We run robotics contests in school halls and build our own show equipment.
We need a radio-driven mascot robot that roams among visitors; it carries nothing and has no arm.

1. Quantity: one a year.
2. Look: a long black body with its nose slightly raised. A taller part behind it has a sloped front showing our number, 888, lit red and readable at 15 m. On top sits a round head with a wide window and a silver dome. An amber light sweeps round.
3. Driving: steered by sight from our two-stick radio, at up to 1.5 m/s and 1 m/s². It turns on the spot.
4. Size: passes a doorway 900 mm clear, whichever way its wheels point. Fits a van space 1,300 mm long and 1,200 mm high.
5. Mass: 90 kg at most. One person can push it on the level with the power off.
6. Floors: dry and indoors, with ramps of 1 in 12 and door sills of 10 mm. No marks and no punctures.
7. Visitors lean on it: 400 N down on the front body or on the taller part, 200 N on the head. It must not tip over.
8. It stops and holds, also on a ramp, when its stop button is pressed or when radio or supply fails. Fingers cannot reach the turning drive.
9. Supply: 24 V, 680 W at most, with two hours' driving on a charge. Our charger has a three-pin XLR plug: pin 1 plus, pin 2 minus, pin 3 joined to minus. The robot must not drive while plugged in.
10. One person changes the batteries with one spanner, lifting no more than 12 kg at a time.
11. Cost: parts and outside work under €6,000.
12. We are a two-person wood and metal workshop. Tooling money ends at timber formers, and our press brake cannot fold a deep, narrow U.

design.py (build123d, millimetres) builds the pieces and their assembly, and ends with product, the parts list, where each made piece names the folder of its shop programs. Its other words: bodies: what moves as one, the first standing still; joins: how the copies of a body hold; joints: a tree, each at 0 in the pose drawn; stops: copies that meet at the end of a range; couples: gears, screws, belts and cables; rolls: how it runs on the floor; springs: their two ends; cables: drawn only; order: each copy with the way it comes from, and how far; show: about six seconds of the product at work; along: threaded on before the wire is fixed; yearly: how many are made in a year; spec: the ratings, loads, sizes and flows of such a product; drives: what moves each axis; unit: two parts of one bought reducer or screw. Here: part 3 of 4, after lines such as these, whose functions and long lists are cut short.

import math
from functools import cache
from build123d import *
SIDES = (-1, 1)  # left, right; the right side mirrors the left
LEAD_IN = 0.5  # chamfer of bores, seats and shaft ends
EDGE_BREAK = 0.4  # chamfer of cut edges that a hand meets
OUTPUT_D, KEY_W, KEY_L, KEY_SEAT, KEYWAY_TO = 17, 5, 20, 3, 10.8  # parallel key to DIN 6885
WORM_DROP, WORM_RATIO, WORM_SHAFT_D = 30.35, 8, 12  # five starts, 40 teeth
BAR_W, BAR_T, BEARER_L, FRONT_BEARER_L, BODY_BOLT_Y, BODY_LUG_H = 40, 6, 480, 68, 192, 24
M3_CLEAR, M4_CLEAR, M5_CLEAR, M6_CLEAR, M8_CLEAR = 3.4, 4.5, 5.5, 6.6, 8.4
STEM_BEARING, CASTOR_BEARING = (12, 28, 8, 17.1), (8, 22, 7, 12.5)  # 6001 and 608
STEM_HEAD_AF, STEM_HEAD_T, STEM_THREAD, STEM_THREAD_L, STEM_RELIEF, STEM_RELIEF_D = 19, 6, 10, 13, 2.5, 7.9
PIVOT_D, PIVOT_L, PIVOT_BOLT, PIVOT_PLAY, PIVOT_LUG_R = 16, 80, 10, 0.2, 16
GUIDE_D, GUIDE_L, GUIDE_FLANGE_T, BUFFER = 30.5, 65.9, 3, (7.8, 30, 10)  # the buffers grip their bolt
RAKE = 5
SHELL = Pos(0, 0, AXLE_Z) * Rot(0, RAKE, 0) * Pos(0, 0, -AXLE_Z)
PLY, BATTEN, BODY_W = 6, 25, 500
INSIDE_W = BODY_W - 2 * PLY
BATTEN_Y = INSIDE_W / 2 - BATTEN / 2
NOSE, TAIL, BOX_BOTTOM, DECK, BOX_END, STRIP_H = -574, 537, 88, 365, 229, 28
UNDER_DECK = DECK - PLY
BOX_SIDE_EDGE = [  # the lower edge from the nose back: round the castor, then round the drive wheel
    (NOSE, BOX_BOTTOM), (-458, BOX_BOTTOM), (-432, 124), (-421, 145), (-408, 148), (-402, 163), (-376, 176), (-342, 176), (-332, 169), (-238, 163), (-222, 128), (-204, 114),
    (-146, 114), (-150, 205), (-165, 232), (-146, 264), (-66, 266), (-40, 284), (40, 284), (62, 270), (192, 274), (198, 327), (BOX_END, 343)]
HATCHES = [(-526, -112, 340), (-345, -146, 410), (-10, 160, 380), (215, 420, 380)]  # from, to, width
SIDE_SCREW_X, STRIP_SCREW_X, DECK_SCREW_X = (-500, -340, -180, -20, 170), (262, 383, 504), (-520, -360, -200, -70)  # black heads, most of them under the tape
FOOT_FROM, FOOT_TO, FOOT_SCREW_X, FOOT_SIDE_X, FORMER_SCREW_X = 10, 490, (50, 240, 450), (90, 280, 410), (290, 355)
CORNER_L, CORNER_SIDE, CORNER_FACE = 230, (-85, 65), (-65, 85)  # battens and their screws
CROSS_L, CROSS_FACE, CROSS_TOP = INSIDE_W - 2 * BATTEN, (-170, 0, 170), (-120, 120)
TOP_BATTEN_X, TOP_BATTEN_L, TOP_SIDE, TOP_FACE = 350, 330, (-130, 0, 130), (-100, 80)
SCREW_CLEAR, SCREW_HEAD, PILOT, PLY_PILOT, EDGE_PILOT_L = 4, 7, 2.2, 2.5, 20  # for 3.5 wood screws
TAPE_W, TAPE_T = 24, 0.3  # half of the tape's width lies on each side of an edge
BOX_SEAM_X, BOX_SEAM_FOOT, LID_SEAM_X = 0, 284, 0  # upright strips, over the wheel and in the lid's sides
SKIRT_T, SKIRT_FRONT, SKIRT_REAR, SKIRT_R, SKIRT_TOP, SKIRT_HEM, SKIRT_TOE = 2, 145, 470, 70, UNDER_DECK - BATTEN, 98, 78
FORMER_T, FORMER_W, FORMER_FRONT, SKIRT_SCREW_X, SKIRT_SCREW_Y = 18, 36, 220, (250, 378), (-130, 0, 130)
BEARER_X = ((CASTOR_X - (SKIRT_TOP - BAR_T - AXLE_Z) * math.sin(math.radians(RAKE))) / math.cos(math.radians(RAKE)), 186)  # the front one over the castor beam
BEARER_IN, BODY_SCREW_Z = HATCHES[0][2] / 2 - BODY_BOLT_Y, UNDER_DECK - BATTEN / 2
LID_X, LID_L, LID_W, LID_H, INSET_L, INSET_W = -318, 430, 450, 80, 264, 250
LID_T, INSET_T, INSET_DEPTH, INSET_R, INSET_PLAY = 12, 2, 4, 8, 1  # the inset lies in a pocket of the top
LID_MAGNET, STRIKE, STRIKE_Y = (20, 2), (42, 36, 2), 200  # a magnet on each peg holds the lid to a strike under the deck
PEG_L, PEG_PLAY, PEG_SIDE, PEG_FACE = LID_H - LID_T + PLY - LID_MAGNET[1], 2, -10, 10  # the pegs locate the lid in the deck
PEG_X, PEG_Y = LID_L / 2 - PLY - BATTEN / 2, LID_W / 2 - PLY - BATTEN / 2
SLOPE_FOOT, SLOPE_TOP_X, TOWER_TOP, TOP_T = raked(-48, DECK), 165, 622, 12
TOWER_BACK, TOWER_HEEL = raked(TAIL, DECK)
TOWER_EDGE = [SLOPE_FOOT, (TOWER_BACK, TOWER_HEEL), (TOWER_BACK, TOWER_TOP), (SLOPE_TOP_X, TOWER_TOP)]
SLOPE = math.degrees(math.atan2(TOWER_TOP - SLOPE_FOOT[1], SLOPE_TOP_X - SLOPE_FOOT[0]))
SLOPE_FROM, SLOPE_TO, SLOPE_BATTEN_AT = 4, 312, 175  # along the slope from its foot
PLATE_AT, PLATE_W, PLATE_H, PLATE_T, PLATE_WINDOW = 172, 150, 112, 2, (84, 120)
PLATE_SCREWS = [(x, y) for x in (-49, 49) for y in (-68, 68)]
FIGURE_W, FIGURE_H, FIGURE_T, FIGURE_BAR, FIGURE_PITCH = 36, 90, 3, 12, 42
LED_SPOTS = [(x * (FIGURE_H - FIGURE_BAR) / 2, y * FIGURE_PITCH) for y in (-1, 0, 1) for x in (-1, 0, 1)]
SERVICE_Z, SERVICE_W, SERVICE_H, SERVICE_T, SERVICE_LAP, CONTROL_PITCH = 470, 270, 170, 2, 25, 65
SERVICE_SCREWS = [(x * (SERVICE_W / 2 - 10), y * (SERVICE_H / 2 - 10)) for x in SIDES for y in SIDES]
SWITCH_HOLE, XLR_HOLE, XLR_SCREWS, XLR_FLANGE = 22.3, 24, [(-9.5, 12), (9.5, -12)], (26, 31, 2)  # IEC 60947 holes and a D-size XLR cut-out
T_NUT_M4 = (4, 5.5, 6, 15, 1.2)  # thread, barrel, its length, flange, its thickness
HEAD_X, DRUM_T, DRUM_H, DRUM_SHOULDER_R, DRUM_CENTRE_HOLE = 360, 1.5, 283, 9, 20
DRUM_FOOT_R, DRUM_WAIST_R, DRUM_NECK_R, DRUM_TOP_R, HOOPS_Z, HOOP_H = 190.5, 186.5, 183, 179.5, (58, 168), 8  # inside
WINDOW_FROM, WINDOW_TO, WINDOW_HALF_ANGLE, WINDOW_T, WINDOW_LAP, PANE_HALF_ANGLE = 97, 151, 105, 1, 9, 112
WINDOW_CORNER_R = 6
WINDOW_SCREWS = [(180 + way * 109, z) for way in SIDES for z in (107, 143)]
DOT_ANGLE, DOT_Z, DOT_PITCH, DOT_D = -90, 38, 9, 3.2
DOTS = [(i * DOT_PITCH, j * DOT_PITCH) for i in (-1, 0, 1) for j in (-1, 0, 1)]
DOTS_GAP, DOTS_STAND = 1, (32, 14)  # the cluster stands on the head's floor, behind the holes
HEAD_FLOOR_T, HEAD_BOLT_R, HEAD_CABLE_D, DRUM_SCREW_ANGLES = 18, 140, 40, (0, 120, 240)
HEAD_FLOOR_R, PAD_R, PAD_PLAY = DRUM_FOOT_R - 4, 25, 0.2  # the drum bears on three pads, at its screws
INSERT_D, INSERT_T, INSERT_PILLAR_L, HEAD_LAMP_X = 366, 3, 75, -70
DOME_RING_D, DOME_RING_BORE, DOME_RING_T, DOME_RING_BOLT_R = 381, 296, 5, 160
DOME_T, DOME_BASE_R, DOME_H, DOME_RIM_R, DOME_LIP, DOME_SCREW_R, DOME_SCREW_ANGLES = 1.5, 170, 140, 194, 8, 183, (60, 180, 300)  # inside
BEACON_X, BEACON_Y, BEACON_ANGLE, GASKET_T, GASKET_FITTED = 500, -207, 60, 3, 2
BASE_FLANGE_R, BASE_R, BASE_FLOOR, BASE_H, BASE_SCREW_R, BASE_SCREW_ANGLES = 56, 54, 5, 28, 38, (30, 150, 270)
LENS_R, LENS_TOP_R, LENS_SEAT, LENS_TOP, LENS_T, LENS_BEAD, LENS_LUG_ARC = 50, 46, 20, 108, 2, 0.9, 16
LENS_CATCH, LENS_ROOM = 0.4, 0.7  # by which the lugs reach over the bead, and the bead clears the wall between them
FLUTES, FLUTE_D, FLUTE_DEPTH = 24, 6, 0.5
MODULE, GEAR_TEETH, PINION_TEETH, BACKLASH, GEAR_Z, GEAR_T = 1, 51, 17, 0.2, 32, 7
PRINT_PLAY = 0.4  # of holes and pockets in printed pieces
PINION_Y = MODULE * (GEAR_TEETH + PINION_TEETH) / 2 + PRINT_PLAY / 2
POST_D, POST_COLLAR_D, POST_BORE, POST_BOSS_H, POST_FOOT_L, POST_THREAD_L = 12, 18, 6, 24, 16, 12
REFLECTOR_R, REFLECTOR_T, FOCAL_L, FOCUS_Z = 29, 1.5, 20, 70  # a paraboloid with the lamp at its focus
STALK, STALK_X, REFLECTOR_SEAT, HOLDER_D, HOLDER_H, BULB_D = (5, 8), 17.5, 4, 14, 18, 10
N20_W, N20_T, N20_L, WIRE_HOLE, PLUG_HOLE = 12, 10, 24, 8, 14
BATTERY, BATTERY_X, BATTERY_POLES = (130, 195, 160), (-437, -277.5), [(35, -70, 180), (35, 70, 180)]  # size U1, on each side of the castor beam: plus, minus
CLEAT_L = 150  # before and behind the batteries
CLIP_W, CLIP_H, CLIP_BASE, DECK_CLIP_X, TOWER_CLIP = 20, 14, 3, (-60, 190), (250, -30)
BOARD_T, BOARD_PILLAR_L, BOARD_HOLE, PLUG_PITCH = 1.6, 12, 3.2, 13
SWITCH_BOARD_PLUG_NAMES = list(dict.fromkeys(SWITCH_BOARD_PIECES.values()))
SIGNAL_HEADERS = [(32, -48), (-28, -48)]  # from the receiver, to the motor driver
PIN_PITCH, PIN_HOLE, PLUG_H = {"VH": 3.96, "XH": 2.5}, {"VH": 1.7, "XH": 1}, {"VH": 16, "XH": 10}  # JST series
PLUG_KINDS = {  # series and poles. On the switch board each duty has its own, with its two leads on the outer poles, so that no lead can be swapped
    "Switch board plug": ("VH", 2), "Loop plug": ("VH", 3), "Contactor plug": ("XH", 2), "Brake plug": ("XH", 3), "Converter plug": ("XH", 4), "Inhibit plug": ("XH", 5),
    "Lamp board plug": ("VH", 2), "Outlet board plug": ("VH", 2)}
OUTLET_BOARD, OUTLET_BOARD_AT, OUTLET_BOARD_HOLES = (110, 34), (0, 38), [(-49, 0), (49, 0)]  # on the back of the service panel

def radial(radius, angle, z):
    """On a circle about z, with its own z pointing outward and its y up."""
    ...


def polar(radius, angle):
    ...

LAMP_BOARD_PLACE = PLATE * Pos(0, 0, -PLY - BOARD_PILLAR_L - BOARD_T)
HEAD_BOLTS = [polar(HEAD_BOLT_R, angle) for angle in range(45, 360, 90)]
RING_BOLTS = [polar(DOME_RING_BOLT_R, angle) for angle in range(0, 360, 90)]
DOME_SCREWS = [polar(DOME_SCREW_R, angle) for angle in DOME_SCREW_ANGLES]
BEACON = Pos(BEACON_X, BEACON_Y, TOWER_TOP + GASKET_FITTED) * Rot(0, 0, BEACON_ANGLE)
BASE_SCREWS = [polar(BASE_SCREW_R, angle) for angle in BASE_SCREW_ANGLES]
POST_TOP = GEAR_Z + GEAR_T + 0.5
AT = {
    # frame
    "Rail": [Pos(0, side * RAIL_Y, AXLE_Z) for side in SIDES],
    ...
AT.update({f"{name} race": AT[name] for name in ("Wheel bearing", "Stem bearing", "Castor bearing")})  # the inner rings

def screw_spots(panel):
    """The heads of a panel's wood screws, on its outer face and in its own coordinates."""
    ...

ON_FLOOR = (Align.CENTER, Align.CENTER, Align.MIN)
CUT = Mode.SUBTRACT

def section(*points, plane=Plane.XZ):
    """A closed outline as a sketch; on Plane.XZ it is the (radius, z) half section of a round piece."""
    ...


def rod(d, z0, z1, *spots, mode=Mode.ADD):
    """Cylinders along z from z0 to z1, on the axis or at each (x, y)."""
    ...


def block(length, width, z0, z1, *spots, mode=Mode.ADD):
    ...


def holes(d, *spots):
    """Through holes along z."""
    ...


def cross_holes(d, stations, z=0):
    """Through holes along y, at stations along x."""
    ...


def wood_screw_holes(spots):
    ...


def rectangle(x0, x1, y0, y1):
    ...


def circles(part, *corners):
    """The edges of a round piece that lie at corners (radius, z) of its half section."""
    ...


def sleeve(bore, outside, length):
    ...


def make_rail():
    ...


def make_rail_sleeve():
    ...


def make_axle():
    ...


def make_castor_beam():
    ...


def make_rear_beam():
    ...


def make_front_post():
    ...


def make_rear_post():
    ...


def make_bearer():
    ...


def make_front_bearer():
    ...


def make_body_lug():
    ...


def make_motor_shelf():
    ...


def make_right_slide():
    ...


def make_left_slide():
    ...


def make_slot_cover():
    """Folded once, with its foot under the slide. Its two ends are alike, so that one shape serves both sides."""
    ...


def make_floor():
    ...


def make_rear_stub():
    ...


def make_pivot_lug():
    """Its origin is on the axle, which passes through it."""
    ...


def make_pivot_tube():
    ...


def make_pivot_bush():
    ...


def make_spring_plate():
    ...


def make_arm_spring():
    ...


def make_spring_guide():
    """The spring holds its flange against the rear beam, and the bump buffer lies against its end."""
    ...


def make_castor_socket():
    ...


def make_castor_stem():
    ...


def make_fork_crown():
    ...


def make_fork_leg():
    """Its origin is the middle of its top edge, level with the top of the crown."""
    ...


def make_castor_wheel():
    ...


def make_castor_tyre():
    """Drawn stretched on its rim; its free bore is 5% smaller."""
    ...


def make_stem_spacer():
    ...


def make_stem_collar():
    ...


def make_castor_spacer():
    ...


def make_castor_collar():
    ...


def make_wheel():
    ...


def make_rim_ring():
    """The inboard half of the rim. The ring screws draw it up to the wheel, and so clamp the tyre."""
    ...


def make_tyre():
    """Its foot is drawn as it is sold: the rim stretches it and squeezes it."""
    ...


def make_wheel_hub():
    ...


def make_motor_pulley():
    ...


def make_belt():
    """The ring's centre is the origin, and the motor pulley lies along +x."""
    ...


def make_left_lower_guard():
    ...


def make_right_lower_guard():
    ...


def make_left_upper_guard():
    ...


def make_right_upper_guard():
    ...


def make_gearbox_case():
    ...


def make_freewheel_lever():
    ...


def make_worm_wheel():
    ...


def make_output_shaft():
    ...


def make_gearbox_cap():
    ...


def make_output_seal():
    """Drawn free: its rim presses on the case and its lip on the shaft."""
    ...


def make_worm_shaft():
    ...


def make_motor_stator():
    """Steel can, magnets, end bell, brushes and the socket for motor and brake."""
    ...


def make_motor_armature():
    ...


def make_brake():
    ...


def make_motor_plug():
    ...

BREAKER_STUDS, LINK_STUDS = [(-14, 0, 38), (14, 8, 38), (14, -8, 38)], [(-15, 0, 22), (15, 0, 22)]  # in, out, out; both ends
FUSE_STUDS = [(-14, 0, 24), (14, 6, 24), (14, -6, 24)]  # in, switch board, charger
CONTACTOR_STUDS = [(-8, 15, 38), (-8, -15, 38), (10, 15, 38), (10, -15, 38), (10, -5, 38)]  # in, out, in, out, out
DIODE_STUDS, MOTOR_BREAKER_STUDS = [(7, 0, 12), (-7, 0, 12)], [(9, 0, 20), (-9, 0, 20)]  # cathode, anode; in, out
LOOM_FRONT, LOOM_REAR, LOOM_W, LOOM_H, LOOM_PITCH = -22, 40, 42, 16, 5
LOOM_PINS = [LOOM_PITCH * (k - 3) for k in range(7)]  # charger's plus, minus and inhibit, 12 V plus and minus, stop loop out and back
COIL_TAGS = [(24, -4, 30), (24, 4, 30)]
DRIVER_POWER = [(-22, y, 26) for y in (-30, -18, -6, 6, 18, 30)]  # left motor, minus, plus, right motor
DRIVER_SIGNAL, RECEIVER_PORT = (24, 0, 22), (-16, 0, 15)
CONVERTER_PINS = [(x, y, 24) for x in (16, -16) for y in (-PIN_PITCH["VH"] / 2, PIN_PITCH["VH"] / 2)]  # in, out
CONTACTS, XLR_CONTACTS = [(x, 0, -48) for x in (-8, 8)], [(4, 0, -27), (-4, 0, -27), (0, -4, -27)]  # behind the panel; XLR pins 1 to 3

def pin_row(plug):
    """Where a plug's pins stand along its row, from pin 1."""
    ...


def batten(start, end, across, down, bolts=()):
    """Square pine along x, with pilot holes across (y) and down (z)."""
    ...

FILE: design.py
BATTENS = {  # start, end, holes across, holes down, bolt holes with their size
    "Stringer": (NOSE + PLY, TAIL - PLY, SIDE_SCREW_X + STRIP_SCREW_X, DECK_SCREW_X + FOOT_SCREW_X + FORMER_SCREW_X, ()),
    "End batten": (-CROSS_L / 2, CROSS_L / 2, CROSS_FACE, CROSS_TOP, ()),
    "Bearer batten": (BAR_T + 3 - CROSS_L / 2, CROSS_L / 2 - BAR_T - 3, (), CROSS_TOP, ()),
    "Bearer block": (BEARER_IN, CROSS_L / 2 - BODY_BOLT_Y, (), (), [(0, M6_CLEAR)]),
    "Corner batten": (-CORNER_L / 2, CORNER_L / 2, CORNER_SIDE, CORNER_FACE, ()),
    "Top batten": (-TOP_BATTEN_L / 2, TOP_BATTEN_L / 2, TOP_SIDE, TOP_FACE, ()),
    "Foot batten": (FOOT_FROM, FOOT_TO, FOOT_SIDE_X, (), ()),
    "Battery cleat": (-CLEAT_L / 2, CLEAT_L / 2, (), (), [(0, M6_CLEAR)]),
    "Lid peg": (-PEG_L / 2, PEG_L / 2, (PEG_SIDE,), (PEG_FACE,), ()),
}


@cache
def make_stringer():
    with BuildPart() as stringer:
        add(batten(*BATTENS["Stringer"]))
        cross_holes(M6_CLEAR, BEARER_X[1:])
    return stringer.part


@cache
def make_end_batten():
    return batten(*BATTENS["End batten"])


@cache
def make_bearer_batten():
    return batten(*BATTENS["Bearer batten"])


@cache
def make_bearer_block():
    return batten(*BATTENS["Bearer block"])


@cache
def make_corner_batten():
    return batten(*BATTENS["Corner batten"])


@cache
def make_top_batten():
    return batten(*BATTENS["Top batten"])


@cache
def make_battery_cleat():
    return batten(*BATTENS["Battery cleat"])


@cache
def make_lid_peg():
    return batten(*BATTENS["Lid peg"])


@cache
def make_foot_batten():
    with BuildPart() as foot:
        add(batten(*BATTENS["Foot batten"]))
        wood_screw_holes([(x, 0, BATTEN / 2) for x in FOOT_SCREW_X])
    return foot.part


def panel(name, outline):
    """Plywood with its outer face up, countersunk for its screws."""
    with BuildPart() as part:
        extrude(outline, PLY, dir=(0, 0, 1))
        wood_screw_holes(screw_spots(name))
    return part.part


def mirrored(shape, about=Plane.YZ):
    with BuildPart() as part:
        add(shape.mirror(about))
    return part.part


DECK_FOOT_HOLES = [(x, side * BATTEN_Y) for x in FOOT_SCREW_X for side in SIDES]
DECK_BOLT_HOLES, BODY_SCREW_HOLE = [(BEARER_X[0], side * BODY_BOLT_Y) for side in SIDES], (BEARER_X[1], BODY_SCREW_Z)


@cache
def make_deck():
    with BuildPart() as deck:
        with BuildSketch():
            add(rectangle(NOSE, TAIL, -BODY_W / 2, BODY_W / 2))
            for start, end, width in HATCHES:
                with Locations(((start + end) / 2, 0)):
                    RectangleRounded(end - start, width, 20, mode=CUT)
            with Locations((LID_X, 0)):
                with GridLocations(2 * PEG_X, 2 * PEG_Y, 2, 2):
                    Rectangle(BATTEN + PEG_PLAY, BATTEN + PEG_PLAY, mode=CUT)
        extrude(amount=PLY)
        wood_screw_holes(screw_spots("Deck"))
        holes(SCREW_CLEAR, *DECK_FOOT_HOLES)
        holes(M6_CLEAR, *DECK_BOLT_HOLES)
    return deck.part


@cache
def make_left_box_side():
    with BuildPart() as side:
        add(panel("Left box side", section(*BOX_SIDE_EDGE, (BOX_END, UNDER_DECK), (NOSE, UNDER_DECK), plane=Plane.XY)))
        holes(M6_CLEAR, BODY_SCREW_HOLE)
    return side.part


@cache
def make_right_box_side():
    return mirrored(make_left_box_side())


@cache
def make_nose_panel():
    return panel("Nose panel", rectangle(-INSIDE_W / 2, INSIDE_W / 2, BOX_BOTTOM, UNDER_DECK))


@cache
def make_tail_strip():
    return panel("Tail strip", rectangle((BOX_END - TAIL) / 2, (TAIL - BOX_END) / 2, UNDER_DECK - STRIP_H, UNDER_DECK))


@cache
def make_tail_end():
    return panel("Tail end", rectangle(-INSIDE_W / 2, INSIDE_W / 2, UNDER_DECK - STRIP_H, UNDER_DECK))


def skirt_plan(inset, front):
    """The skirt's outline in plan, drawn in by inset."""
    with BuildSketch() as plan:
        add(rectangle(front, SKIRT_REAR - inset, inset - INSIDE_W / 2, INSIDE_W / 2 - inset))
        fillet(plan.vertices().group_by(Axis.X)[-1], SKIRT_R - inset)
    return plan.sketch


@cache
def make_skirt_former():
    with BuildPart() as former:
        extrude(skirt_plan(SKIRT_T, FORMER_FRONT), FORMER_T, dir=(0, 0, 1))
        extrude(skirt_plan(SKIRT_T + FORMER_W, FORMER_FRONT), FORMER_T, dir=(0, 0, 1), mode=CUT)
        wood_screw_holes(screw_spots("Skirt former"))
        with Locations(*[AT["Skirt former"][0].inverse() * screw for screw in AT["Skirt screw"]]):
            Cylinder(PLY_PILOT / 2, 2 * (SKIRT_T + EDGE_PILOT_L), mode=CUT)
    return former.part


@cache
def make_skirt():
    with BuildPart() as skirt:
        extrude(Pos(0, 0, SKIRT_TOE) * skirt_plan(0, SKIRT_FRONT), SKIRT_TOP - SKIRT_TOE, dir=(0, 0, 1))
        extrude(skirt_plan(SKIRT_T, SKIRT_FRONT), SKIRT_TOP, dir=(0, 0, 1), mode=CUT)
        extrude(section((SKIRT_FRONT, SKIRT_TOE), (SKIRT_REAR - SKIRT_R, SKIRT_HEM), (SKIRT_REAR + 1, SKIRT_HEM), (SKIRT_REAR + 1, 0), (SKIRT_FRONT, 0)), BODY_W, both=True, mode=CUT)
        with Locations(*[SHELL.inverse() * screw for screw in AT["Skirt screw"]]):
            Cylinder(SCREW_CLEAR / 2, 4 * SKIRT_T, mode=CUT)
    return skirt.part


@cache
def make_lid_top():
    with BuildPart() as top:
        block(LID_L, LID_W, 0, LID_T)
        with BuildSketch(Plane.XY.offset(LID_T)):
            RectangleRounded(INSET_L, INSET_W, INSET_R)
        extrude(amount=-INSET_DEPTH, mode=CUT)
    return top.part


@cache
def make_lid_inset():
    with BuildPart() as inset:
        with BuildSketch():
            RectangleRounded(INSET_L - 2 * INSET_PLAY, INSET_W - 2 * INSET_PLAY, INSET_R - INSET_PLAY)
        extrude(amount=INSET_T)
    return inset.part


@cache
def make_lid_strike():
    with BuildPart() as strike:
        with BuildSketch():
            RectangleRounded(*STRIKE[:2], 3)
        extrude(amount=STRIKE[2])
    return strike.part


@cache
def make_lid_side():
    return panel("Lid side", rectangle(-LID_L / 2, LID_L / 2, 0, LID_H - LID_T))


@cache
def make_lid_end():
    return panel("Lid end", rectangle(PLY - LID_W / 2, LID_W / 2 - PLY, 0, LID_H - LID_T))


@cache
def make_lid_tape():
    """Folded over the lid's upper edges and corners, with a strip down the middle of each side."""
    with BuildPart() as tape:
        block(LID_L + 2 * TAPE_T, LID_W + 2 * TAPE_T, 1, LID_H + TAPE_T)
        block(LID_L, LID_W, 0, LID_H, mode=CUT)
        block(LID_L - 2 * TAPE_W, LID_W - 2 * TAPE_W, 0, 2 * LID_H, mode=CUT)
        block(2 * LID_L, LID_W - 2 * TAPE_W, 0, LID_H - TAPE_W, mode=CUT)
        block(LID_L - 2 * TAPE_W, 2 * LID_W, 0, LID_H - TAPE_W, mode=CUT)
        block(2 * TAPE_W, TAPE_T, 1, LID_H, *[(LID_SEAM_X, side * (LID_W + TAPE_T) / 2) for side in SIDES])
    return tape.part


@cache
def make_box_tape():
    """Folded over the nose's corners and the deck's edges as far as the tower, and on along each side to a strip over the wheel."""
    end, far = LID_X + LID_L / 2 + 2 * TAPE_W, 2 * BODY_W
    with BuildPart() as tape:
        block(end - NOSE + TAPE_T, BODY_W + 2 * TAPE_T, BOX_BOTTOM, DECK + TAPE_T, ((end + NOSE - TAPE_T) / 2, 0))
        block(2 * far, BODY_W, 0, DECK, (NOSE + far, 0), mode=CUT)
        block(2 * far, BODY_W - 2 * TAPE_W, 0, far, (NOSE + TAPE_W + far, 0), mode=CUT)
        block(2 * far, far, 0, DECK - TAPE_W, (NOSE + TAPE_W + far, 0), mode=CUT)
        block(2 * far, BODY_W - 2 * TAPE_W, 0, DECK - TAPE_W, mode=CUT)
        flanks = [side * (BODY_W + TAPE_T) / 2 for side in SIDES]
        block(BOX_SEAM_X - end, TAPE_T, DECK - TAPE_W, DECK, *[((BOX_SEAM_X + end) / 2, y) for y in flanks])
        block(2 * TAPE_W, TAPE_T, BOX_SEAM_FOOT, DECK, *[(BOX_SEAM_X, y) for y in flanks])
    return tape.part


# ================================================================ Tower

BACK_FOOT = TOWER_HEEL + PLY * math.tan(math.radians(RAKE))
BEACON_WIRE_HOLES = [(0, 0), (0, PINION_Y)]
TOP_WIRE_HOLES, TOP_PILOTS = [[tuple((BEACON * Pos(*spot)).position)[:2] for spot in spots] for spots in (BEACON_WIRE_HOLES, BASE_SCREWS)]
PANEL_BOARD_HOLES = [(OUTLET_BOARD_AT[0] + x, OUTLET_BOARD_AT[1] - y) for x, y in OUTLET_BOARD_HOLES]


@cache
def make_left_tower_side():
    return panel("Left tower side", section(*TOWER_EDGE, plane=Plane.XY))


@cache
def make_right_tower_side():
    return mirrored(make_left_tower_side())


@cache
def make_slope_panel():
    with BuildPart() as slope:
        add(panel("Slope panel", rectangle(SLOPE_FROM, SLOPE_TO, -INSIDE_W / 2, INSIDE_W / 2)))
        block(*PLATE_WINDOW, 0, PLY, (PLATE_AT, 0), mode=CUT)
        holes(M3_CLEAR, *[(PLATE_AT + x, y) for x, y in PLATE_SCREWS])
    return slope.part


@cache
def make_tower_back():
    with BuildPart() as back:
        add(panel("Tower back", rectangle(-INSIDE_W / 2, INSIDE_W / 2, BACK_FOOT, TOWER_TOP - TOP_T)))
        block(SERVICE_W - 2 * SERVICE_LAP, SERVICE_H - 2 * SERVICE_LAP, 0, PLY, (0, SERVICE_Z), mode=CUT)
        holes(T_NUT_M4[1], *[(x, SERVICE_Z + y) for x, y in SERVICE_SCREWS])
    return back.part


@cache
def make_tower_top():
    with BuildPart() as top:
        extrude(rectangle(SLOPE_TOP_X, TOWER_BACK, -INSIDE_W / 2, INSIDE_W / 2), TOP_T, dir=(0, 0, 1))
        wood_screw_holes(screw_spots("Tower top"))
        holes(HEAD_CABLE_D, (HEAD_X, 0))
        holes(M6_CLEAR, *[(HEAD_X + x, y) for x, y in HEAD_BOLTS])
        holes(PLUG_HOLE, *TOP_WIRE_HOLES)
        holes(PLY_PILOT, *TOP_PILOTS)
    return top.part

@cache
def make_tower_tape():
    """Folded over the edges of both tower sides and across the top of the slope, with a strip along each foot and one down from each top corner."""
    def outline(grow, foot):
        slope, run = math.radians(SLOPE), 1 / math.tan(math.radians(SLOPE))
        x = lambda z: SLOPE_TOP_X - grow / math.sin(slope) + (z - TOWER_TOP) * run
        low, heel, top = SLOPE_FOOT[1] + foot, TOWER_HEEL + foot, TOWER_TOP + grow
        return section((x(low), low), (TOWER_BACK + grow, heel), (TOWER_BACK + grow, top), (x(top), top))

    with BuildPart() as tape:
        extrude(outline(TAPE_T, 1), BODY_W / 2 + TAPE_T, both=True)
        extrude(outline(0, -TAPE_W), BODY_W / 2, both=True, mode=CUT)
        seam = section((SLOPE_TOP_X - TAPE_W, 0), (SLOPE_TOP_X + TAPE_W, 0), (SLOPE_TOP_X + TAPE_W, TOWER_TOP), (SLOPE_TOP_X - TAPE_W, TOWER_TOP))
        extrude(outline(-TAPE_W, TAPE_W) - seam, BODY_W, both=True, mode=CUT)
        block(2 * BODY_W, BODY_W - 2 * TAPE_W, 0, TOWER_TOP - TAPE_W, (HEAD_X, 0), mode=CUT)
        block(2 * BODY_W, BODY_W - 2 * TAPE_W, 0, 2 * TOWER_TOP, (SLOPE_TOP_X + 2 + BODY_W, 0), mode=CUT)
    return tape.part


@cache
def make_figure_plate():
    with BuildPart() as plate:
        with BuildSketch():
            RectangleRounded(PLATE_H, PLATE_W, 2)
            with Locations(*LED_SPOTS):
                SlotOverall(FIGURE_W - 12, FIGURE_BAR - 5, rotation=90, mode=CUT)  # lets the light into the figures
        extrude(amount=PLATE_T)
        holes(M3_CLEAR, *PLATE_SCREWS)
    return plate.part


@cache
def make_red_figure():
    eye = (FIGURE_H - 3 * FIGURE_BAR) / 2
    with BuildPart() as figure:
        with BuildSketch():
            RectangleRounded(FIGURE_H, FIGURE_W, 7)
            with GridLocations(eye + FIGURE_BAR, 0, 2, 1):
                RectangleRounded(eye, FIGURE_W - 2 * FIGURE_BAR, 3, mode=CUT)
        extrude(amount=FIGURE_T)
    return figure.part


@cache
def make_service_panel():
    with BuildPart() as cover:
        with BuildSketch():
            RectangleRounded(SERVICE_W, SERVICE_H, 6)
        extrude(amount=SERVICE_T)
        holes(M4_CLEAR, *SERVICE_SCREWS)
        holes(SWITCH_HOLE, (-CONTROL_PITCH, 0), (0, 0))
        holes(XLR_HOLE, (CONTROL_PITCH, 0))
        holes(M3_CLEAR, *[(CONTROL_PITCH + x, y) for x, y in XLR_SCREWS], *PANEL_BOARD_HOLES)
    return cover.part


# ================================================================ Head

def drum_line():
    """The inside of the drum as (radius, z), from the middle of its top to its foot."""
    low, high, top = *HOOPS_Z, DRUM_H - DRUM_T
    with BuildLine() as line:
        Polyline((DRUM_CENTRE_HOLE / 2, top), (DRUM_TOP_R, top), (DRUM_NECK_R, high + HOOP_H / 2), (DRUM_WAIST_R, high - HOOP_H / 2),
                 (DRUM_WAIST_R, low + HOOP_H / 2), (DRUM_FOOT_R, low - HOOP_H / 2), (DRUM_FOOT_R, 0))
        fillet([corner for corner in line.vertices() if 0 < corner.Y and corner.X > DRUM_CENTRE_HOLE], DRUM_SHOULDER_R)
    return line.wire()


def dome_line():
    """The inside of the dome as (radius, z), from its crown to the edge of its lip."""
    ball = (DOME_BASE_R**2 + DOME_H**2) / (2 * DOME_H)
    with BuildLine() as line:
        RadiusArc((0, DOME_H), (DOME_BASE_R, 0), ball)
        Polyline((DOME_BASE_R, 0), (DOME_RIM_R, 0), (DOME_RIM_R, -DOME_LIP))
        fillet([corner for corner in line.vertices() if abs(corner.Y) < 1 and corner.X < DOME_RIM_R - 1], 5)
        fillet([corner for corner in line.vertices() if abs(corner.Y) < 1 and corner.X > DOME_RIM_R - 1], 3)
    return line.wire()


def spun_wall(line, thickness):
    """Half section of sheet that lies on the outside of a line."""
    outward = Side.LEFT if line.position_at(0).X < line.position_at(1).X else Side.RIGHT
    return Plane.XZ * Face(line.offset_2d(thickness, side=outward))


@cache
def make_drum():
    with BuildPart() as drum:
        revolve(spun_wall(drum_line(), DRUM_T), Axis.Z)
        opening = section((DRUM_NECK_R - 5, WINDOW_FROM), (DRUM_FOOT_R + 5, WINDOW_FROM), (DRUM_FOOT_R + 5, WINDOW_TO), (DRUM_NECK_R - 5, WINDOW_TO))
        revolve(Rot(0, 0, 183 - WINDOW_HALF_ANGLE) * opening, Axis.Z, 2 * (WINDOW_HALF_ANGLE - 3), mode=CUT)
        for way in SIDES:  # the window's ends, with round corners
            with BuildSketch(Plane(radial(DRUM_WAIST_R, 180 + way * WINDOW_HALF_ANGLE, (WINDOW_FROM + WINDOW_TO) / 2) * Pos(-way * 10, 0))):
                RectangleRounded(20, WINDOW_TO - WINDOW_FROM, WINDOW_CORNER_R)
            extrude(amount=5, both=True, mode=CUT)
        waist = drum.faces().filter_by(GeomType.CYLINDER).filter_by_position(Axis.Z, *HOOPS_Z).sort_by(SortBy.AREA)[-1]
        chamfer(waist.inner_wires().edges(), EDGE_BREAK)  # round the window; the pane covers its inner edge
        chamfer(circles(drum, (DRUM_FOOT_R, 0), (DRUM_FOOT_R + DRUM_T, 0)), EDGE_BREAK)
        with Locations(*[radial(DRUM_WAIST_R, angle, z) for angle, z in WINDOW_SCREWS]):
            Cylinder(M3_CLEAR / 2, 10, mode=CUT)
        with Locations(*[radial(DRUM_FOOT_R, angle, HEAD_FLOOR_T / 2) for angle in DRUM_SCREW_ANGLES]):
            Cylinder(SCREW_CLEAR / 2, 10, mode=CUT)
        with Locations(*[radial(DRUM_FOOT_R, DOT_ANGLE, DOT_Z) * Pos(x, y) for x, y in DOTS]):
            Cylinder(DOT_D / 2, 10, mode=CUT)
        rod(M4_CLEAR, DRUM_H - 5, DRUM_H + 5, *RING_BOLTS, mode=CUT)
    return drum.part


@cache
def make_window():
    low, high = WINDOW_FROM - WINDOW_LAP, WINDOW_TO + WINDOW_LAP
    with BuildPart() as window:
        pane = section((DRUM_WAIST_R - WINDOW_T, low), (DRUM_WAIST_R, low), (DRUM_WAIST_R, high), (DRUM_WAIST_R - WINDOW_T, high))
        revolve(Rot(0, 0, 180 - PANE_HALF_ANGLE) * pane, Axis.Z, 2 * PANE_HALF_ANGLE)
        with Locations(*[radial(DRUM_WAIST_R, angle, z) for angle, z in WINDOW_SCREWS]):
            Cylinder(M3_CLEAR / 2, 10, mode=CUT)
    return window.part


@cache
def make_head_floor():
    with BuildPart() as floor:
        with BuildSketch() as plan:
            Circle(HEAD_FLOOR_R)
            with Locations(*[polar(DRUM_FOOT_R - PAD_PLAY - PAD_R, angle) for angle in DRUM_SCREW_ANGLES]):
                Circle(PAD_R)
            fillet(plan.vertices(), 10)
        extrude(amount=HEAD_FLOOR_T)
        holes(HEAD_CABLE_D, (0, 0))
        holes(M6_CLEAR, *HEAD_BOLTS)
        with Locations(*[radial(DRUM_FOOT_R, angle, HEAD_FLOOR_T / 2) for angle in DRUM_SCREW_ANGLES]):
            Cylinder(PLY_PILOT / 2, 2 * EDGE_PILOT_L, mode=CUT)
    return floor.part


@cache
def make_blue_insert():
    with BuildPart() as insert:
        rod(INSERT_D, 0, INSERT_T)
        holes(M6_CLEAR, *HEAD_BOLTS)
    return insert.part


@cache
def make_dome_ring():
    with BuildPart() as ring:
        rod(DOME_RING_D, 0, DOME_RING_T)
        holes(DOME_RING_BORE, (0, 0))
        holes(4, *RING_BOLTS, *DOME_SCREWS)  # tapped M4
    return ring.part


@cache
def make_dome():
    with BuildPart() as dome:
        revolve(spun_wall(dome_line(), DOME_T), Axis.Z)
        chamfer(circles(dome, (DOME_RIM_R, -DOME_LIP), (DOME_RIM_R + DOME_T, -DOME_LIP)), EDGE_BREAK)
        rod(M4_CLEAR, -1, DOME_T + 1, *DOME_SCREWS, mode=CUT)
    return dome.part


@cache
def make_head_lamp():
    with BuildPart() as lamp:
        rod(64, 0, 12)
        chamfer(lamp.edges().sort_by(Axis.Z)[-1], 4)
    return lamp.part


@cache
def make_blue_dots():
    """Nine LEDs on a stand; their tips are at z = 0."""
    (width, depth), floor, lens = DOTS_STAND, HEAD_FLOOR_T - DOT_Z, 4
    with BuildPart() as dots:
        extrude(rectangle(-width / 2, width / 2, floor, DOT_PITCH + 5).moved(Pos(0, 0, -lens)), depth, dir=(0, 0, -1))
        rod(DOT_D - 0.2, -lens, 0, *DOTS)
    return dots.part


# ================================================================ Beacon

@cache
def make_beacon_gasket():
    """Drawn free; the base squeezes it by a third."""
    with BuildPart() as gasket:
        rod(2 * BASE_FLANGE_R - 2, 0, GASKET_T)
        holes(PLUG_HOLE, *BEACON_WIRE_HOLES)
        holes(SCREW_CLEAR, *BASE_SCREWS)
    return gasket.part


@cache
def make_beacon_base():
    """Three lugs catch the lens's bead; between them the lens has room to give."""
    tip, wall = LENS_R + LENS_BEAD - LENS_CATCH, LENS_R + LENS_BEAD + LENS_ROOM
    lug = section((wall + 1, LENS_SEAT + 2.2), (wall, LENS_SEAT + 2.2), (tip, LENS_SEAT + 3.2), (tip, LENS_SEAT + 4.5), (wall, BASE_H), (wall + 1, BASE_H))
    with BuildPart() as base:
        revolve(section((0, 0), (BASE_FLANGE_R, 0), (BASE_FLANGE_R, BASE_FLOOR), (BASE_R, BASE_FLOOR + 3), (BASE_R - 0.5, BASE_H), (wall, BASE_H),
                        (wall, LENS_SEAT), (LENS_R - LENS_T, LENS_SEAT), (LENS_R - LENS_T, BASE_FLOOR), (0, BASE_FLOOR)), Axis.Z)
        for angle in BASE_SCREW_ANGLES:
            revolve(Rot(0, 0, angle - LENS_LUG_ARC / 2) * lug, Axis.Z, LENS_LUG_ARC)
        rod(POST_COLLAR_D + 2, BASE_FLOOR, POST_BOSS_H)
        block(N20_W + 5, N20_T + 5, BASE_FLOOR, BASE_FLOOR + N20_L - 2, (0, PINION_Y))
        block(N20_W + PRINT_PLAY, N20_T + PRINT_PLAY, BASE_FLOOR, BASE_H, (0, PINION_Y), mode=CUT)
        rod(POST_D + PRINT_PLAY, POST_BOSS_H - POST_FOOT_L - 1, POST_BOSS_H, mode=CUT)
        holes(WIRE_HOLE, *BEACON_WIRE_HOLES)
        holes(SCREW_CLEAR, *BASE_SCREWS)
    return base.part


@cache
def make_lamp_post():
    r, foot, end = POST_D / 2, POST_BOSS_H - POST_FOOT_L, POST_TOP + POST_THREAD_L
    with BuildPart() as post_part:
        revolve(section((POST_BORE / 2, foot), (r - LEAD_IN, foot), (r, foot + LEAD_IN), (r, POST_BOSS_H), (POST_COLLAR_D / 2, POST_BOSS_H), (POST_COLLAR_D / 2, GEAR_Z),
                        (r, GEAR_Z), (r, POST_TOP), (4.3, POST_TOP), (4.3, POST_TOP + 2), (5, POST_TOP + 2), (5, end - 0.6), (4.4, end), (POST_BORE / 2, end)), Axis.Z)  # lamp nipple M10 x 1
    return post_part.part


def gear_outline(teeth):
    """Involute teeth of 20 degrees, the first on +x."""
    pitch = MODULE * teeth / 2
    base, tip, root = pitch * math.cos(math.radians(20)), pitch + MODULE, pitch - 1.25 * MODULE
    involute = lambda r: math.tan(math.acos(base / r)) - math.acos(base / r)
    half = lambda r: math.degrees((math.pi * MODULE - BACKLASH) / (4 * pitch) + involute(pitch) - involute(max(r, base)))
    start = max(base, root)
    with BuildSketch() as outline:
        with BuildLine():
            for middle in (360 * k / teeth for k in range(teeth)):
                for way in SIDES:
                    ThreePointArc(*[polar(r, middle + way * half(r)) for r in (start, (start + tip) / 2, tip)])
                    if root < start:
                        Line(polar(root, middle + way * half(root)), polar(start, middle + way * half(root)))
                Line(polar(tip, middle - half(tip)), polar(tip, middle + half(tip)))
                Line(polar(root, middle + half(root)), polar(root, middle + 360 / teeth - half(root)))
        make_face()
    return outline.sketch


@cache
def make_beacon_gear():
    with BuildPart() as gear:
        extrude(gear_outline(GEAR_TEETH), GEAR_T, dir=(0, 0, 1))
        holes(POST_D + PRINT_PLAY, (0, 0))
        block(STALK[1] + PRINT_PLAY, STALK[0] + PRINT_PLAY, GEAR_T - REFLECTOR_SEAT, GEAR_T, (0, -STALK_X), mode=CUT)
    return gear.part


def n20_shaft(play=0):
    with BuildSketch() as flatted:
        Circle(1.5 + play)
        with Locations((2 + play, 0)):
            Rectangle(2, 4, mode=CUT)
    return flatted.sketch


@cache
def make_beacon_pinion():
    with BuildPart() as pinion:
        extrude(gear_outline(PINION_TEETH), GEAR_T, dir=(0, 0, 1))
        extrude(n20_shaft(PRINT_PLAY / 3), GEAR_T, mode=CUT)
    return pinion.part


def dish(apex, mouth, z):
    """Half section of a solid paraboloid about a level axis at z, from its apex to a flat face at x = mouth."""
    rim = apex - REFLECTOR_R**2 / (4 * FOCAL_L)
    with BuildSketch(Plane.XZ) as half:
        with BuildLine():
            Bezier((apex, z), (apex, z + REFLECTOR_R / 2), (rim, z + REFLECTOR_R))
            Polyline((rim, z + REFLECTOR_R), (mouth, z + REFLECTOR_R), (mouth, z), (apex, z))
        make_face()
    return half.sketch


@cache
def make_reflector():
    """Its origin is on the lamp's axis, level with the foot of its stalk."""
    focus = FOCUS_Z - (GEAR_Z + GEAR_T - REFLECTOR_SEAT)
    rim, axis = FOCAL_L - REFLECTOR_R**2 / (4 * FOCAL_L), Axis((0, 0, focus), (1, 0, 0))
    with BuildPart() as reflector:
        revolve(dish(FOCAL_L + REFLECTOR_T, rim, focus), axis)
        block(*STALK, 0, focus, (STALK_X, 0))
        revolve(dish(FOCAL_L, 0, focus), axis, mode=CUT)
    return reflector.part


@cache
def make_beacon_motor():
    with BuildPart() as motor:
        block(N20_W, N20_T, -N20_L, 0)
        rod(4, 0, 0.7)
        rod(3.1, -8, 0.7, mode=CUT)
    return motor.part


@cache
def make_beacon_motor_shaft():
    with BuildPart() as shaft:
        rod(3, -7.9, 2)
        extrude(n20_shaft(), 10)
    return shaft.part


@cache
def make_beacon_lamp():
    """The bulb's emitters lie at the reflector's focus."""
    with BuildPart() as lamp:
        rod(HOLDER_D, 0, HOLDER_H)
        rod(BULB_D, HOLDER_H, FOCUS_Z - POST_TOP + BULB_D)
        fillet(lamp.edges().sort_by(Axis.Z)[-1], BULB_D / 2 - 1)
        rod(10, 0, POST_THREAD_L + 1, mode=CUT)
    return lamp.part


@cache
def make_beacon_lens():
    shoulder = LENS_TOP - 2
    with BuildPart() as lens:
        with BuildSketch(Plane.XZ) as outside:
            Polygon((0, LENS_SEAT), (LENS_R, LENS_SEAT), (LENS_R + LENS_BEAD, LENS_SEAT + 1.8), (LENS_R + LENS_BEAD, LENS_SEAT + 2.4), (LENS_R, LENS_SEAT + 3.4),
                    (LENS_R, BASE_H), (LENS_TOP_R, shoulder), (0, LENS_TOP), align=None)
            fillet(outside.vertices().sort_by(Axis.Y)[-2], 7)
        revolve(axis=Axis.Z)
        with BuildSketch(Plane.XZ) as inside:
            Polygon((0, LENS_SEAT), (LENS_R - LENS_T, LENS_SEAT), (LENS_R - LENS_T, BASE_H), (LENS_TOP_R - LENS_T, shoulder - LENS_T), (0, LENS_TOP - LENS_T), align=None)
            fillet(inside.vertices().sort_by(Axis.Y)[-2], 7 - LENS_T)
        revolve(axis=Axis.Z, mode=CUT)
        taper = math.degrees(math.atan2(LENS_R - LENS_TOP_R, shoulder - BASE_H))
        with PolarLocations(LENS_R + FLUTE_D / 2 - FLUTE_DEPTH, FLUTES):
            with Locations(Pos(0, 0, BASE_H) * Rot(0, -taper, 0) * Pos(0, 0, FLUTE_D)):
                Cylinder(FLUTE_D / 2, shoulder - BASE_H, align=ON_FLOOR, mode=CUT)
    return lens.part


# ================================================================ Standard parts

HEXAGON = {3: 5.5, 4: 7, 5: 8, 6: 10, 8: 13, 10: 16, 12: 18}  # across flats
BUTTON_HEAD = {3: (5.7, 1.65), 4: (7.6, 2.2), 5: (9.5, 2.75), 6: (10.5, 3.3), 8: (14, 4.4), 10: (17.5, 5.5)}


def hexagon(across, z):
    with BuildSketch(Plane.XY.offset(z)) as sketch:
        RegularPolygon(across / 2, 6, major_radius=False)
    return sketch.sketch


@cache
def button_screw(d, length):
    across, high = BUTTON_HEAD[d]
    with BuildPart() as screw:
        revolve(section((0, -length), (d / 2, -length), (d / 2, 0), (across / 2, 0), (across / 2, 0.15 * high), (0.4 * across, 0.6 * high), (0.22 * across, high), (0, high)), Axis.Z)
        extrude(hexagon(0.6 * d, high), -0.6 * high, mode=CUT)
    return screw.part


@cache
def cap_screw(d, length):
    with BuildPart() as screw:
        rod(d, -length, 0)
        rod(1.7 * d, 0, d)
        chamfer(screw.edges().sort_by(Axis.Z)[-1], 0.4)
        extrude(hexagon(0.8 * d, d), -0.55 * d, mode=CUT)
    return screw.part


@cache
def hex_bolt(d, length):
    with BuildPart() as bolt:
        rod(d, -length, 0)
        extrude(hexagon(HEXAGON[d], 0), 2 * d / 3)
    return bolt.part


@cache
def nut(d, height, collar=0, across=None):
    """collar: the height of a nylon insert."""
    with BuildPart() as part:
        extrude(hexagon(across or HEXAGON[d], 0), height)
        if collar:
            rod(0.9 * HEXAGON[d], height, height + collar)
        rod(d, 0, height + collar, mode=CUT)
    return part.part


@cache
def wing_nut(d):
    with BuildPart() as part:
        revolve(section((0, 0), (d, 0), (0.8 * d, 1.3 * d), (0, 1.3 * d)), Axis.Z)
        for way in SIDES:
            extrude(section(*[(way * x * d, z * d) for x, z in ((0.7, 0.4), (1.9, 1.2), (2.5, 2.3), (1.7, 2.6), (0.7, 1.3))]), 0.2 * d, both=True)
        holes(d, (0, 0))
    return part.part


@cache
def wood_screw(length):
    with BuildPart() as screw:
        revolve(section((0, -length), (1.75, 4.2 - length), (1.75, -1.75), (SCREW_HEAD / 2, 0), (0, 0)), Axis.Z)
        block(3.6, 0.8, -1, 0, mode=CUT)
        block(0.8, 3.6, -1, 0, mode=CUT)
    return screw.part


@cache
def tapping_screw(length):
    with BuildPart() as screw:
        revolve(section((0, -length), (0.35, -length), (1.75, 2.8 - length), (1.75, 0), (3.3, 0), (3.3, 1.7), (2.25, 2.9), (0, 2.9)), Axis.Z)
        block(3.6, 0.8, 1.4, 2.9, mode=CUT)
        block(0.8, 3.6, 1.4, 2.9, mode=CUT)
    return screw.part


@cache
def threaded_rod(d, length):
    with BuildPart() as part:
        rod(d, -length, 0)
    return part.part


@cache
def ring(bore, outside, width):
    return sleeve(bore, outside, width)


@cache
def outer_ring(bearing):
    with BuildPart() as part:
        add(ring(bearing[3] + 0.3, bearing[1], bearing[2]))
        chamfer(part.edges().filter_by(GeomType.CIRCLE).group_by(SortBy.RADIUS)[-1], 0.3)
    return part.part


@cache
def inner_ring(bearing):
    with BuildPart() as part:
        add(ring(bearing[0], bearing[3], bearing[2]))
        chamfer(part.edges().filter_by(GeomType.CIRCLE).group_by(SortBy.RADIUS)[0], 0.3)
    return part.part


@cache
def make_pulley_key():
    with BuildPart() as key:
        Box(KEY_W, KEY_W, KEY_L, align=(Align.MIN, Align.CENTER, Align.CENTER))
    return key.part


@cache
def t_nut(thread, barrel, length, flange, thickness):
    with BuildPart() as part:
        rod(flange, 0, thickness)
        rod(barrel, -length, 0)
        holes(thread, (0, 0))
    return part.part


@cache
def disc(d, thickness):
    with BuildPart() as part:
        rod(d, 0, thickness)
    return part.part


# ================================================================ Wiring

UP = Vector(0, 0, 1)
RED, BLACK, WHITE = "red rubber", "black rubber", "white rubber"


def spot(name, point, number=1):
    """A point of a piece, where that copy stands."""
    return (AT[name][number - 1] * Pos(*point)).position


def wire(d, finish, *corners):
    """A lead through corners, each rounded to four diameters."""
    corners = [Vector(corner) for corner in corners]
    ways = [(b - a).normalized() for a, b in zip(corners, corners[1:])]
    points = [(corners[0], ways[0])]
    for corner, before, after in zip(corners[1:], ways, ways[1:]):
        lead = 4 * d * math.tan(math.radians(before.get_angle(after)) / 2)
        points += [(corner - before * lead, before), (corner + after * lead, after)]
    points.append((corners[-1], ways[-1]))
    return {"d": d, "finish": finish, "through": [["frame", list(point), list(way)] for point, way in points]}


def arch(d, finish, start, end, height, *via):
    """A lead that rises from one terminal and comes down on another; via: corners in plan."""
    return wire(d, finish, start, *[(x, y, height) for x, y in ((start.X, start.Y), *via, (end.X, end.Y))], end)


def pins(name, number):
    """The two outer poles of a board's plug."""
    return [spot(name, (way * pin_row(name)[-1], 0, PLUG_H[PLUG_KINDS[name][0]]), number) for way in SIDES]


def spots(name, points, number=1):
    return [spot(name, point, number) for point in points]


def twin(starts, ends, height, *via):
    """Both leads of a small load, one above the other."""
    return [arch(2, finish, start, end, height + 3 * k, *via) for k, (finish, start, end) in enumerate(zip((RED, BLACK), starts, ends))]


def through_clip(number, y, z, lead=18):
    """Two corners before and behind a clip, for a lead that lies y and z off its middle."""
    return [spot("Cable clip", (way * lead, y, CLIP_BASE + CLIP_H / 2 + z), number) for way in SIDES]


def rise(terminal, run, height):
    """Corners of a lead that leaves a terminal along x, and then turns up."""
    return terminal, terminal + Vector(run, 0, 0), Vector(terminal.X + run, terminal.Y, height)


def power_leads():
    (front_plus, front_minus), (rear_plus, rear_minus) = [spots("Battery", BATTERY_POLES, number) for number in (1, 2)]
    breaker, link, contactor = spots("Breaker", BREAKER_STUDS), spots("Link fuse", LINK_STUDS), spots("Contactor", CONTACTOR_STUDS)
    driver, diode = spots("Motor driver", DRIVER_POWER), spots("Return diode", DIODE_STUDS)
    left, right = [spots("Motor breaker", MOTOR_BREAKER_STUDS, number) for number in (1, 2)]
    motor = [[spot("Motor plug", (x, 0, 24), number) for x in (-14, -5)] for number in (1, 2)]
    return [
        arch(6, RED, front_plus, breaker[0], 378), arch(6, RED, front_minus, link[0], 362), arch(6, RED, link[1], rear_plus, 362),
        arch(6, RED, breaker[1], contactor[0], 378), arch(5, RED, breaker[2], spot("Fuse holder", FUSE_STUDS[0]), 374),
        arch(6, RED, contactor[1], driver[3], 304), arch(6, BLACK, rear_minus, driver[2], 353),
        arch(4, RED, diode[0], contactor[2], 298), arch(4, RED, diode[1], contactor[3], 296),
        arch(5, RED, driver[0], left[0], 282), arch(5, RED, left[1], motor[0][0], 325), arch(5, BLACK, driver[1], motor[0][1], 325),
        arch(5, RED, driver[4], right[0], 282), arch(5, RED, right[1], motor[1][0], 325), arch(5, BLACK, driver[5], motor[1][1], 325),
    ]


def base_leads():
    """From the fuses, the switch board and the receiver to their loads, and to the loom socket."""
    brake = [[spot("Motor plug", (x, 0, 24), number) for x in (6, 13)] for number in (1, 2)]
    fused, converter = spots("Fuse holder", FUSE_STUDS[1:]), spots("Converter", CONVERTER_PINS)
    supply, loop, coil, left_brake, right_brake, lamps, (precharge, inhibit) = [pins(name, k + 1) for name in SWITCH_BOARD_PLUG_NAMES for k in range(len(AT[name]))]
    signals, loom = spots("Switch board", [(*header, BOARD_T) for header in SIGNAL_HEADERS]), spots("Loom socket", [(LOOM_FRONT, y, LOOM_H / 2) for y in LOOM_PINS])
    minus = [spot("Motor driver", DRIVER_POWER[2]) + Vector(-6, y, -6) for y in (3, -3)]  # more lugs on the driver's minus
    board_z, charger_z = 288, 286  # at which their two leads run

    def to_loom(d, finish, start, pin, height):
        return wire(d, finish, start, (start.X, start.Y, height), *rise(pin, 4 * d + 2, height)[::-1])

    return [
        arch(2, RED, fused[0], supply[0], 352), wire(2, BLACK, *rise(minus[0], -10, board_z), (supply[1].X, 32, board_z), (supply[1].X, supply[1].Y, board_z), supply[1]),
        to_loom(3, RED, fused[1], loom[0], 352), wire(3, BLACK, *rise(minus[1], -14, charger_z), *rise(loom[1], 24, charger_z)[::-1]), to_loom(2, WHITE, inhibit, loom[2], 298),
        to_loom(2, RED, converter[2], loom[3], 270), to_loom(2, BLACK, converter[3], loom[4], 274),
        to_loom(2, WHITE, loop[0], loom[5], 280), to_loom(2, WHITE, loop[1], loom[6], 282),
        *twin(coil, spots("Contactor", COIL_TAGS), 290, (-60, 62)), *twin(lamps, converter[:2], 276), *twin(left_brake, brake[0], 312), *twin(right_brake, brake[1], 312),
        arch(2, RED, precharge, spot("Contactor", CONTACTOR_STUDS[4]), 300, (-60, 58)),
        arch(3, WHITE, spot("Receiver", RECEIVER_PORT), signals[0], 285, (95, 25)),  # four cores: ground, 5 V and both channels
        arch(3, WHITE, signals[1], spot("Motor driver", DRIVER_SIGNAL), 285),  # three cores: ground and both channels
    ]


def body_leads():
    """From the loom plug, under the deck and up through the tower to the service panel, with slack to take the panel off."""
    loom, charge = spots("Loom plug", [(LOOM_REAR, y, LOOM_H / 2) for y in LOOM_PINS]), spots("Charge socket", XLR_CONTACTS)
    stop, key = [spots(name, CONTACTS) for name in ("Stop button", "Key switch")]
    cores = zip((3, 3, 2, 2, 2, 2, 2), (RED, BLACK, WHITE, RED, BLACK, WHITE, WHITE), loom, (*charge, *pins("Outlet board plug", 4), key[1], stop[0]), (50, 56, 44, 70, 74, 40, 40))
    leads = [wire(2, WHITE, key[0], key[0] - Vector(25, 0, 0), stop[1] - Vector(25, 0, 0), stop[1])]
    for k, (d, finish, pin, contact, run) in enumerate(cores):
        across, up = 2.6 * (3 - k), 2.5 * (-1) ** k  # two rows in the clips
        under, over = through_clip(1, -across, -up, 30), through_clip(2, across, up, 30)
        leads.append(wire(d, finish, *rise(pin, -18, under[0].Z), under[0], under[1] + Vector(70, 0, -6), over[0] + Vector(-20, 0, 2), over[1] + Vector(60, 0, 0),
                          *rise(contact, -run, 400)[::-1]))
    return leads


def lamp_leads():
    """From the outlets on the service panel to the figures, the beacon and the head."""
    lamp, motor_foot = spot("Beacon lamp", (0, 0, POST_THREAD_L + 1)), spot("Beacon motor", (0, 0, -N20_L))
    dots, head_lamp = spot("Blue dots", (0, 0, -4 - DOTS_STAND[1])), spot("Head lamp", (15, 0, 12))
    figures, out = pins("Lamp board plug", 1), -Plane(LAMP_BOARD_PLACE).z_dir * 20
    leads = []
    for k, (way, finish) in enumerate(zip(SIDES, (RED, BLACK))):
        beside, below, under_top = Vector(1.1 * way, 0, 0), UP * 1.1 * way, TOWER_TOP - 50 - 3 * k
        routes = {1: (25, [Vector(lamp.X, lamp.Y, under_top) + beside, lamp + beside]),
                  2: (50, [Vector(motor_foot.X, motor_foot.Y, under_top) + beside, motor_foot + beside]),
                  3: (35, [*through_clip(3, -2 * way, 0)[::-1], figures[k] + out, figures[k]]),
                  5: (35, [(HEAD_X + 8, -6 + 1.5 * way, under_top), Vector(HEAD_X + 8, -6 + 1.5 * way, dots.Z) + below, dots + Vector(0, 40, 0) + below, dots + below]),
                  6: (35, [Vector(*corner) + Vector(0, 1.1 * way, 0) for corner in ((HEAD_X - 6, 8, under_top), (HEAD_X - 6, 8, head_lamp.Z + 18), head_lamp + UP * 18, head_lamp)])}
        for number, (run, corners) in routes.items():
            leads.append(wire(1.6, finish, *rise(pins("Outlet board plug", number)[k], -run - 2 * k * (number < 3), under_top - 20), *corners))
    return leads


if __name__ == "__main__":
    assembly = Compound(children=[
        *[at * make_rail() for at in AT["Rail"]],  # Rail
        *[at * make_rail_sleeve() for at in AT["Rail sleeve"]],  # Rail sleeve
        AT["Axle"][0] * make_axle(),  # Axle-1
        AT["Castor beam"][0] * make_castor_beam(),  # Castor beam-1
        AT["Rear beam"][0] * make_rear_beam(),  # Rear beam-1
        *[at * make_front_post() for at in AT["Front post"]],  # Front post
        *[at * make_rear_post() for at in AT["Rear post"]],  # Rear post
        *[at * make_front_bearer() for at in AT["Front bearer"]],  # Front bearer
        AT["Bearer"][0] * make_bearer(),  # Bearer-1
        *[at * make_body_lug() for at in AT["Body lug"]],  # Body lug
        *[at * make_pivot_lug() for at in AT["Pivot lug"]],  # Pivot lug
        *[at * make_motor_shelf() for at in AT["Motor shelf"]],  # Motor shelf
        AT["Floor"][0] * make_floor(),  # Floor-1
        *[at * hex_bolt(6, 70) for at in AT["Floor bolt"]],  # Floor bolt
        *[at * ring(6.4, 12, 1.6) for at in AT["Floor washer"]],  # Floor washer
        *[at * nut(6, 5.2, 1.8) for at in AT["Floor nut"]],  # Floor nut
        AT["Rear stub"][0] * make_rear_stub(),  # Rear stub-1
        AT["Pivot tube"][0] * make_pivot_tube(),  # Pivot tube-1
        *[at * make_pivot_bush() for at in AT["Pivot bush"]],  # Pivot bush
        AT["Pivot bolt"][0] * cap_screw(PIVOT_BOLT, 120),  # Pivot bolt-1
        AT["Pivot nut"][0] * nut(PIVOT_BOLT, 8.4, 3),  # Pivot nut-1
        AT["Spring plate"][0] * make_spring_plate(),  # Spring plate-1
        *[at * make_arm_spring() for at in AT["Arm spring"]],  # Arm spring
        *[at * make_spring_guide() for at in AT["Spring guide"]],  # Spring guide
        *[at * hex_bolt(8, 150) for at in AT["Spring bolt"]],  # Spring bolt
        *[at * ring(*BUFFER) for at in AT["Bump buffer"]],  # Bump buffer
        *[at * ring(*BUFFER) for at in AT["Droop buffer"]],  # Droop buffer
        *[at * ring(8.4, 24, 2) for at in AT["Droop washer"]],  # Droop washer
        *[at * nut(8, 6.8, 2.4) for at in AT["Droop nut"]],  # Droop nut
        *[at * make_castor_socket() for at in AT["Castor socket"]],  # Castor socket
        *[at * hex_bolt(6, 35) for at in AT["Socket bolt"]],  # Socket bolt
        *[at * nut(6, 5.2, 1.8) for at in AT["Socket nut"]],  # Socket nut
        *[at * outer_ring(STEM_BEARING) for at in AT["Stem bearing"]],  # Stem bearing
        *[at * inner_ring(STEM_BEARING) for at in AT["Stem bearing race"]],  # Stem bearing race
        *[at * make_stem_spacer() for at in AT["Stem spacer"]],  # Stem spacer
        *[at * make_stem_collar() for at in AT["Stem collar"]],  # Stem collar
        *[at * nut(STEM_THREAD, 8.4, 3) for at in AT["Stem nut"]],  # Stem nut
        *[at * make_castor_stem() for at in AT["Castor stem"]],  # Castor stem
        *[at * make_fork_crown() for at in AT["Fork crown"]],  # Fork crown
        *[at * make_fork_leg() for at in AT["Fork leg"]],  # Fork leg
        *[at * make_castor_wheel() for at in AT["Castor wheel"]],  # Castor wheel
        *[at * make_castor_tyre() for at in AT["Castor tyre"]],  # Castor tyre
        *[at * outer_ring(CASTOR_BEARING) for at in AT["Castor bearing"]],  # Castor bearing
        *[at * inner_ring(CASTOR_BEARING) for at in AT["Castor bearing race"]],  # Castor bearing race
        *[at * make_castor_spacer() for at in AT["Castor spacer"]],  # Castor spacer
        *[at * make_castor_collar() for at in AT["Castor collar"]],  # Castor collar
        *[at * button_screw(8, 60) for at in AT["Castor bolt"]],  # Castor bolt
        *[at * nut(8, 6.8, 2.4) for at in AT["Castor nut"]],  # Castor nut
        *[at * make_gearbox_case() for at in AT["Gearbox case"]],  # Gearbox case
        *[at * make_freewheel_lever() for at in AT["Freewheel lever"]],  # Freewheel lever
        *[at * make_worm_wheel() for at in AT["Worm wheel"]],  # Worm wheel
        *[at * make_output_shaft() for at in AT["Output shaft"]],  # Output shaft
        *[at * ring(OUTPUT_D + 0.1, 40, 12) for at in AT["Output bearing"]],  # Output bearing
        *[at * make_output_seal() for at in AT["Output seal"]],  # Output seal
        *[at * make_gearbox_cap() for at in AT["Gearbox cap"]],  # Gearbox cap
        *[at * make_worm_shaft() for at in AT["Worm shaft"]],  # Worm shaft
        *[at * ring(WORM_SHAFT_D + 0.1, 32, 10) for at in AT["Worm bearing"]],  # Worm bearing
        *[at * make_motor_stator() for at in AT["Motor stator"]],  # Motor stator
        *[at * make_motor_armature() for at in AT["Motor armature"]],  # Motor armature
        *[at * make_brake() for at in AT["Brake"]],  # Brake
        *[at * ring(WORM_SHAFT_D, 52, 3) for at in AT["Brake disc"]],  # Brake disc
        *[at * make_motor_plug() for at in AT["Motor plug"]],  # Motor plug
        *[at * ring(6.4, 12, 1.6) for at in AT["Gearbox washer"]],  # Gearbox washer
        *[at * cap_screw(6, 16) for at in AT["Gearbox bolt"]],  # Gearbox bolt
        AT["Left slide"][0] * make_left_slide(),  # Left slide-1
        AT["Right slide"][0] * make_right_slide(),  # Right slide-1
        *[at * make_slot_cover() for at in AT["Slot cover"]],  # Slot cover
        *[at * ring(6.4, 12, 1.6) for at in AT["Slide washer"]],  # Slide washer
        *[at * hex_bolt(6, 16) for at in AT["Slide bolt"]],  # Slide bolt
        *[at * ring(6.4, 12, 1.6) for at in AT["Jack washer"]],  # Jack washer
        *[at * hex_bolt(6, 120) for at in AT["Jack screw"]],  # Jack screw
        *[at * make_motor_pulley() for at in AT["Motor pulley"]],  # Motor pulley
        *[at * make_pulley_key() for at in AT["Pulley key"]],  # Pulley key
        *[at * threaded_rod(4, 8) for at in AT["Pulley set screw"]],  # Pulley set screw
        *[at * make_belt() for at in AT["Belt"]],  # Belt
        AT["Left lower guard"][0] * make_left_lower_guard(),  # Left lower guard-1
        AT["Right lower guard"][0] * make_right_lower_guard(),  # Right lower guard-1
        AT["Left upper guard"][0] * make_left_upper_guard(),  # Left upper guard-1
        AT["Right upper guard"][0] * make_right_upper_guard(),  # Right upper guard-1

        *[at * tapping_screw(25) for at in AT["Guard foot screw"]],  # Guard foot screw
        *[at * tapping_screw(16) for at in AT["Guard screw"]],  # Guard screw
        *[at * make_wheel() for at in AT["Wheel"]],  # Wheel
        *[at * make_tyre() for at in AT["Tyre"]],  # Tyre
        *[at * make_rim_ring() for at in AT["Rim ring"]],  # Rim ring
        *[at * make_wheel_hub() for at in AT["Wheel hub"]],  # Wheel hub
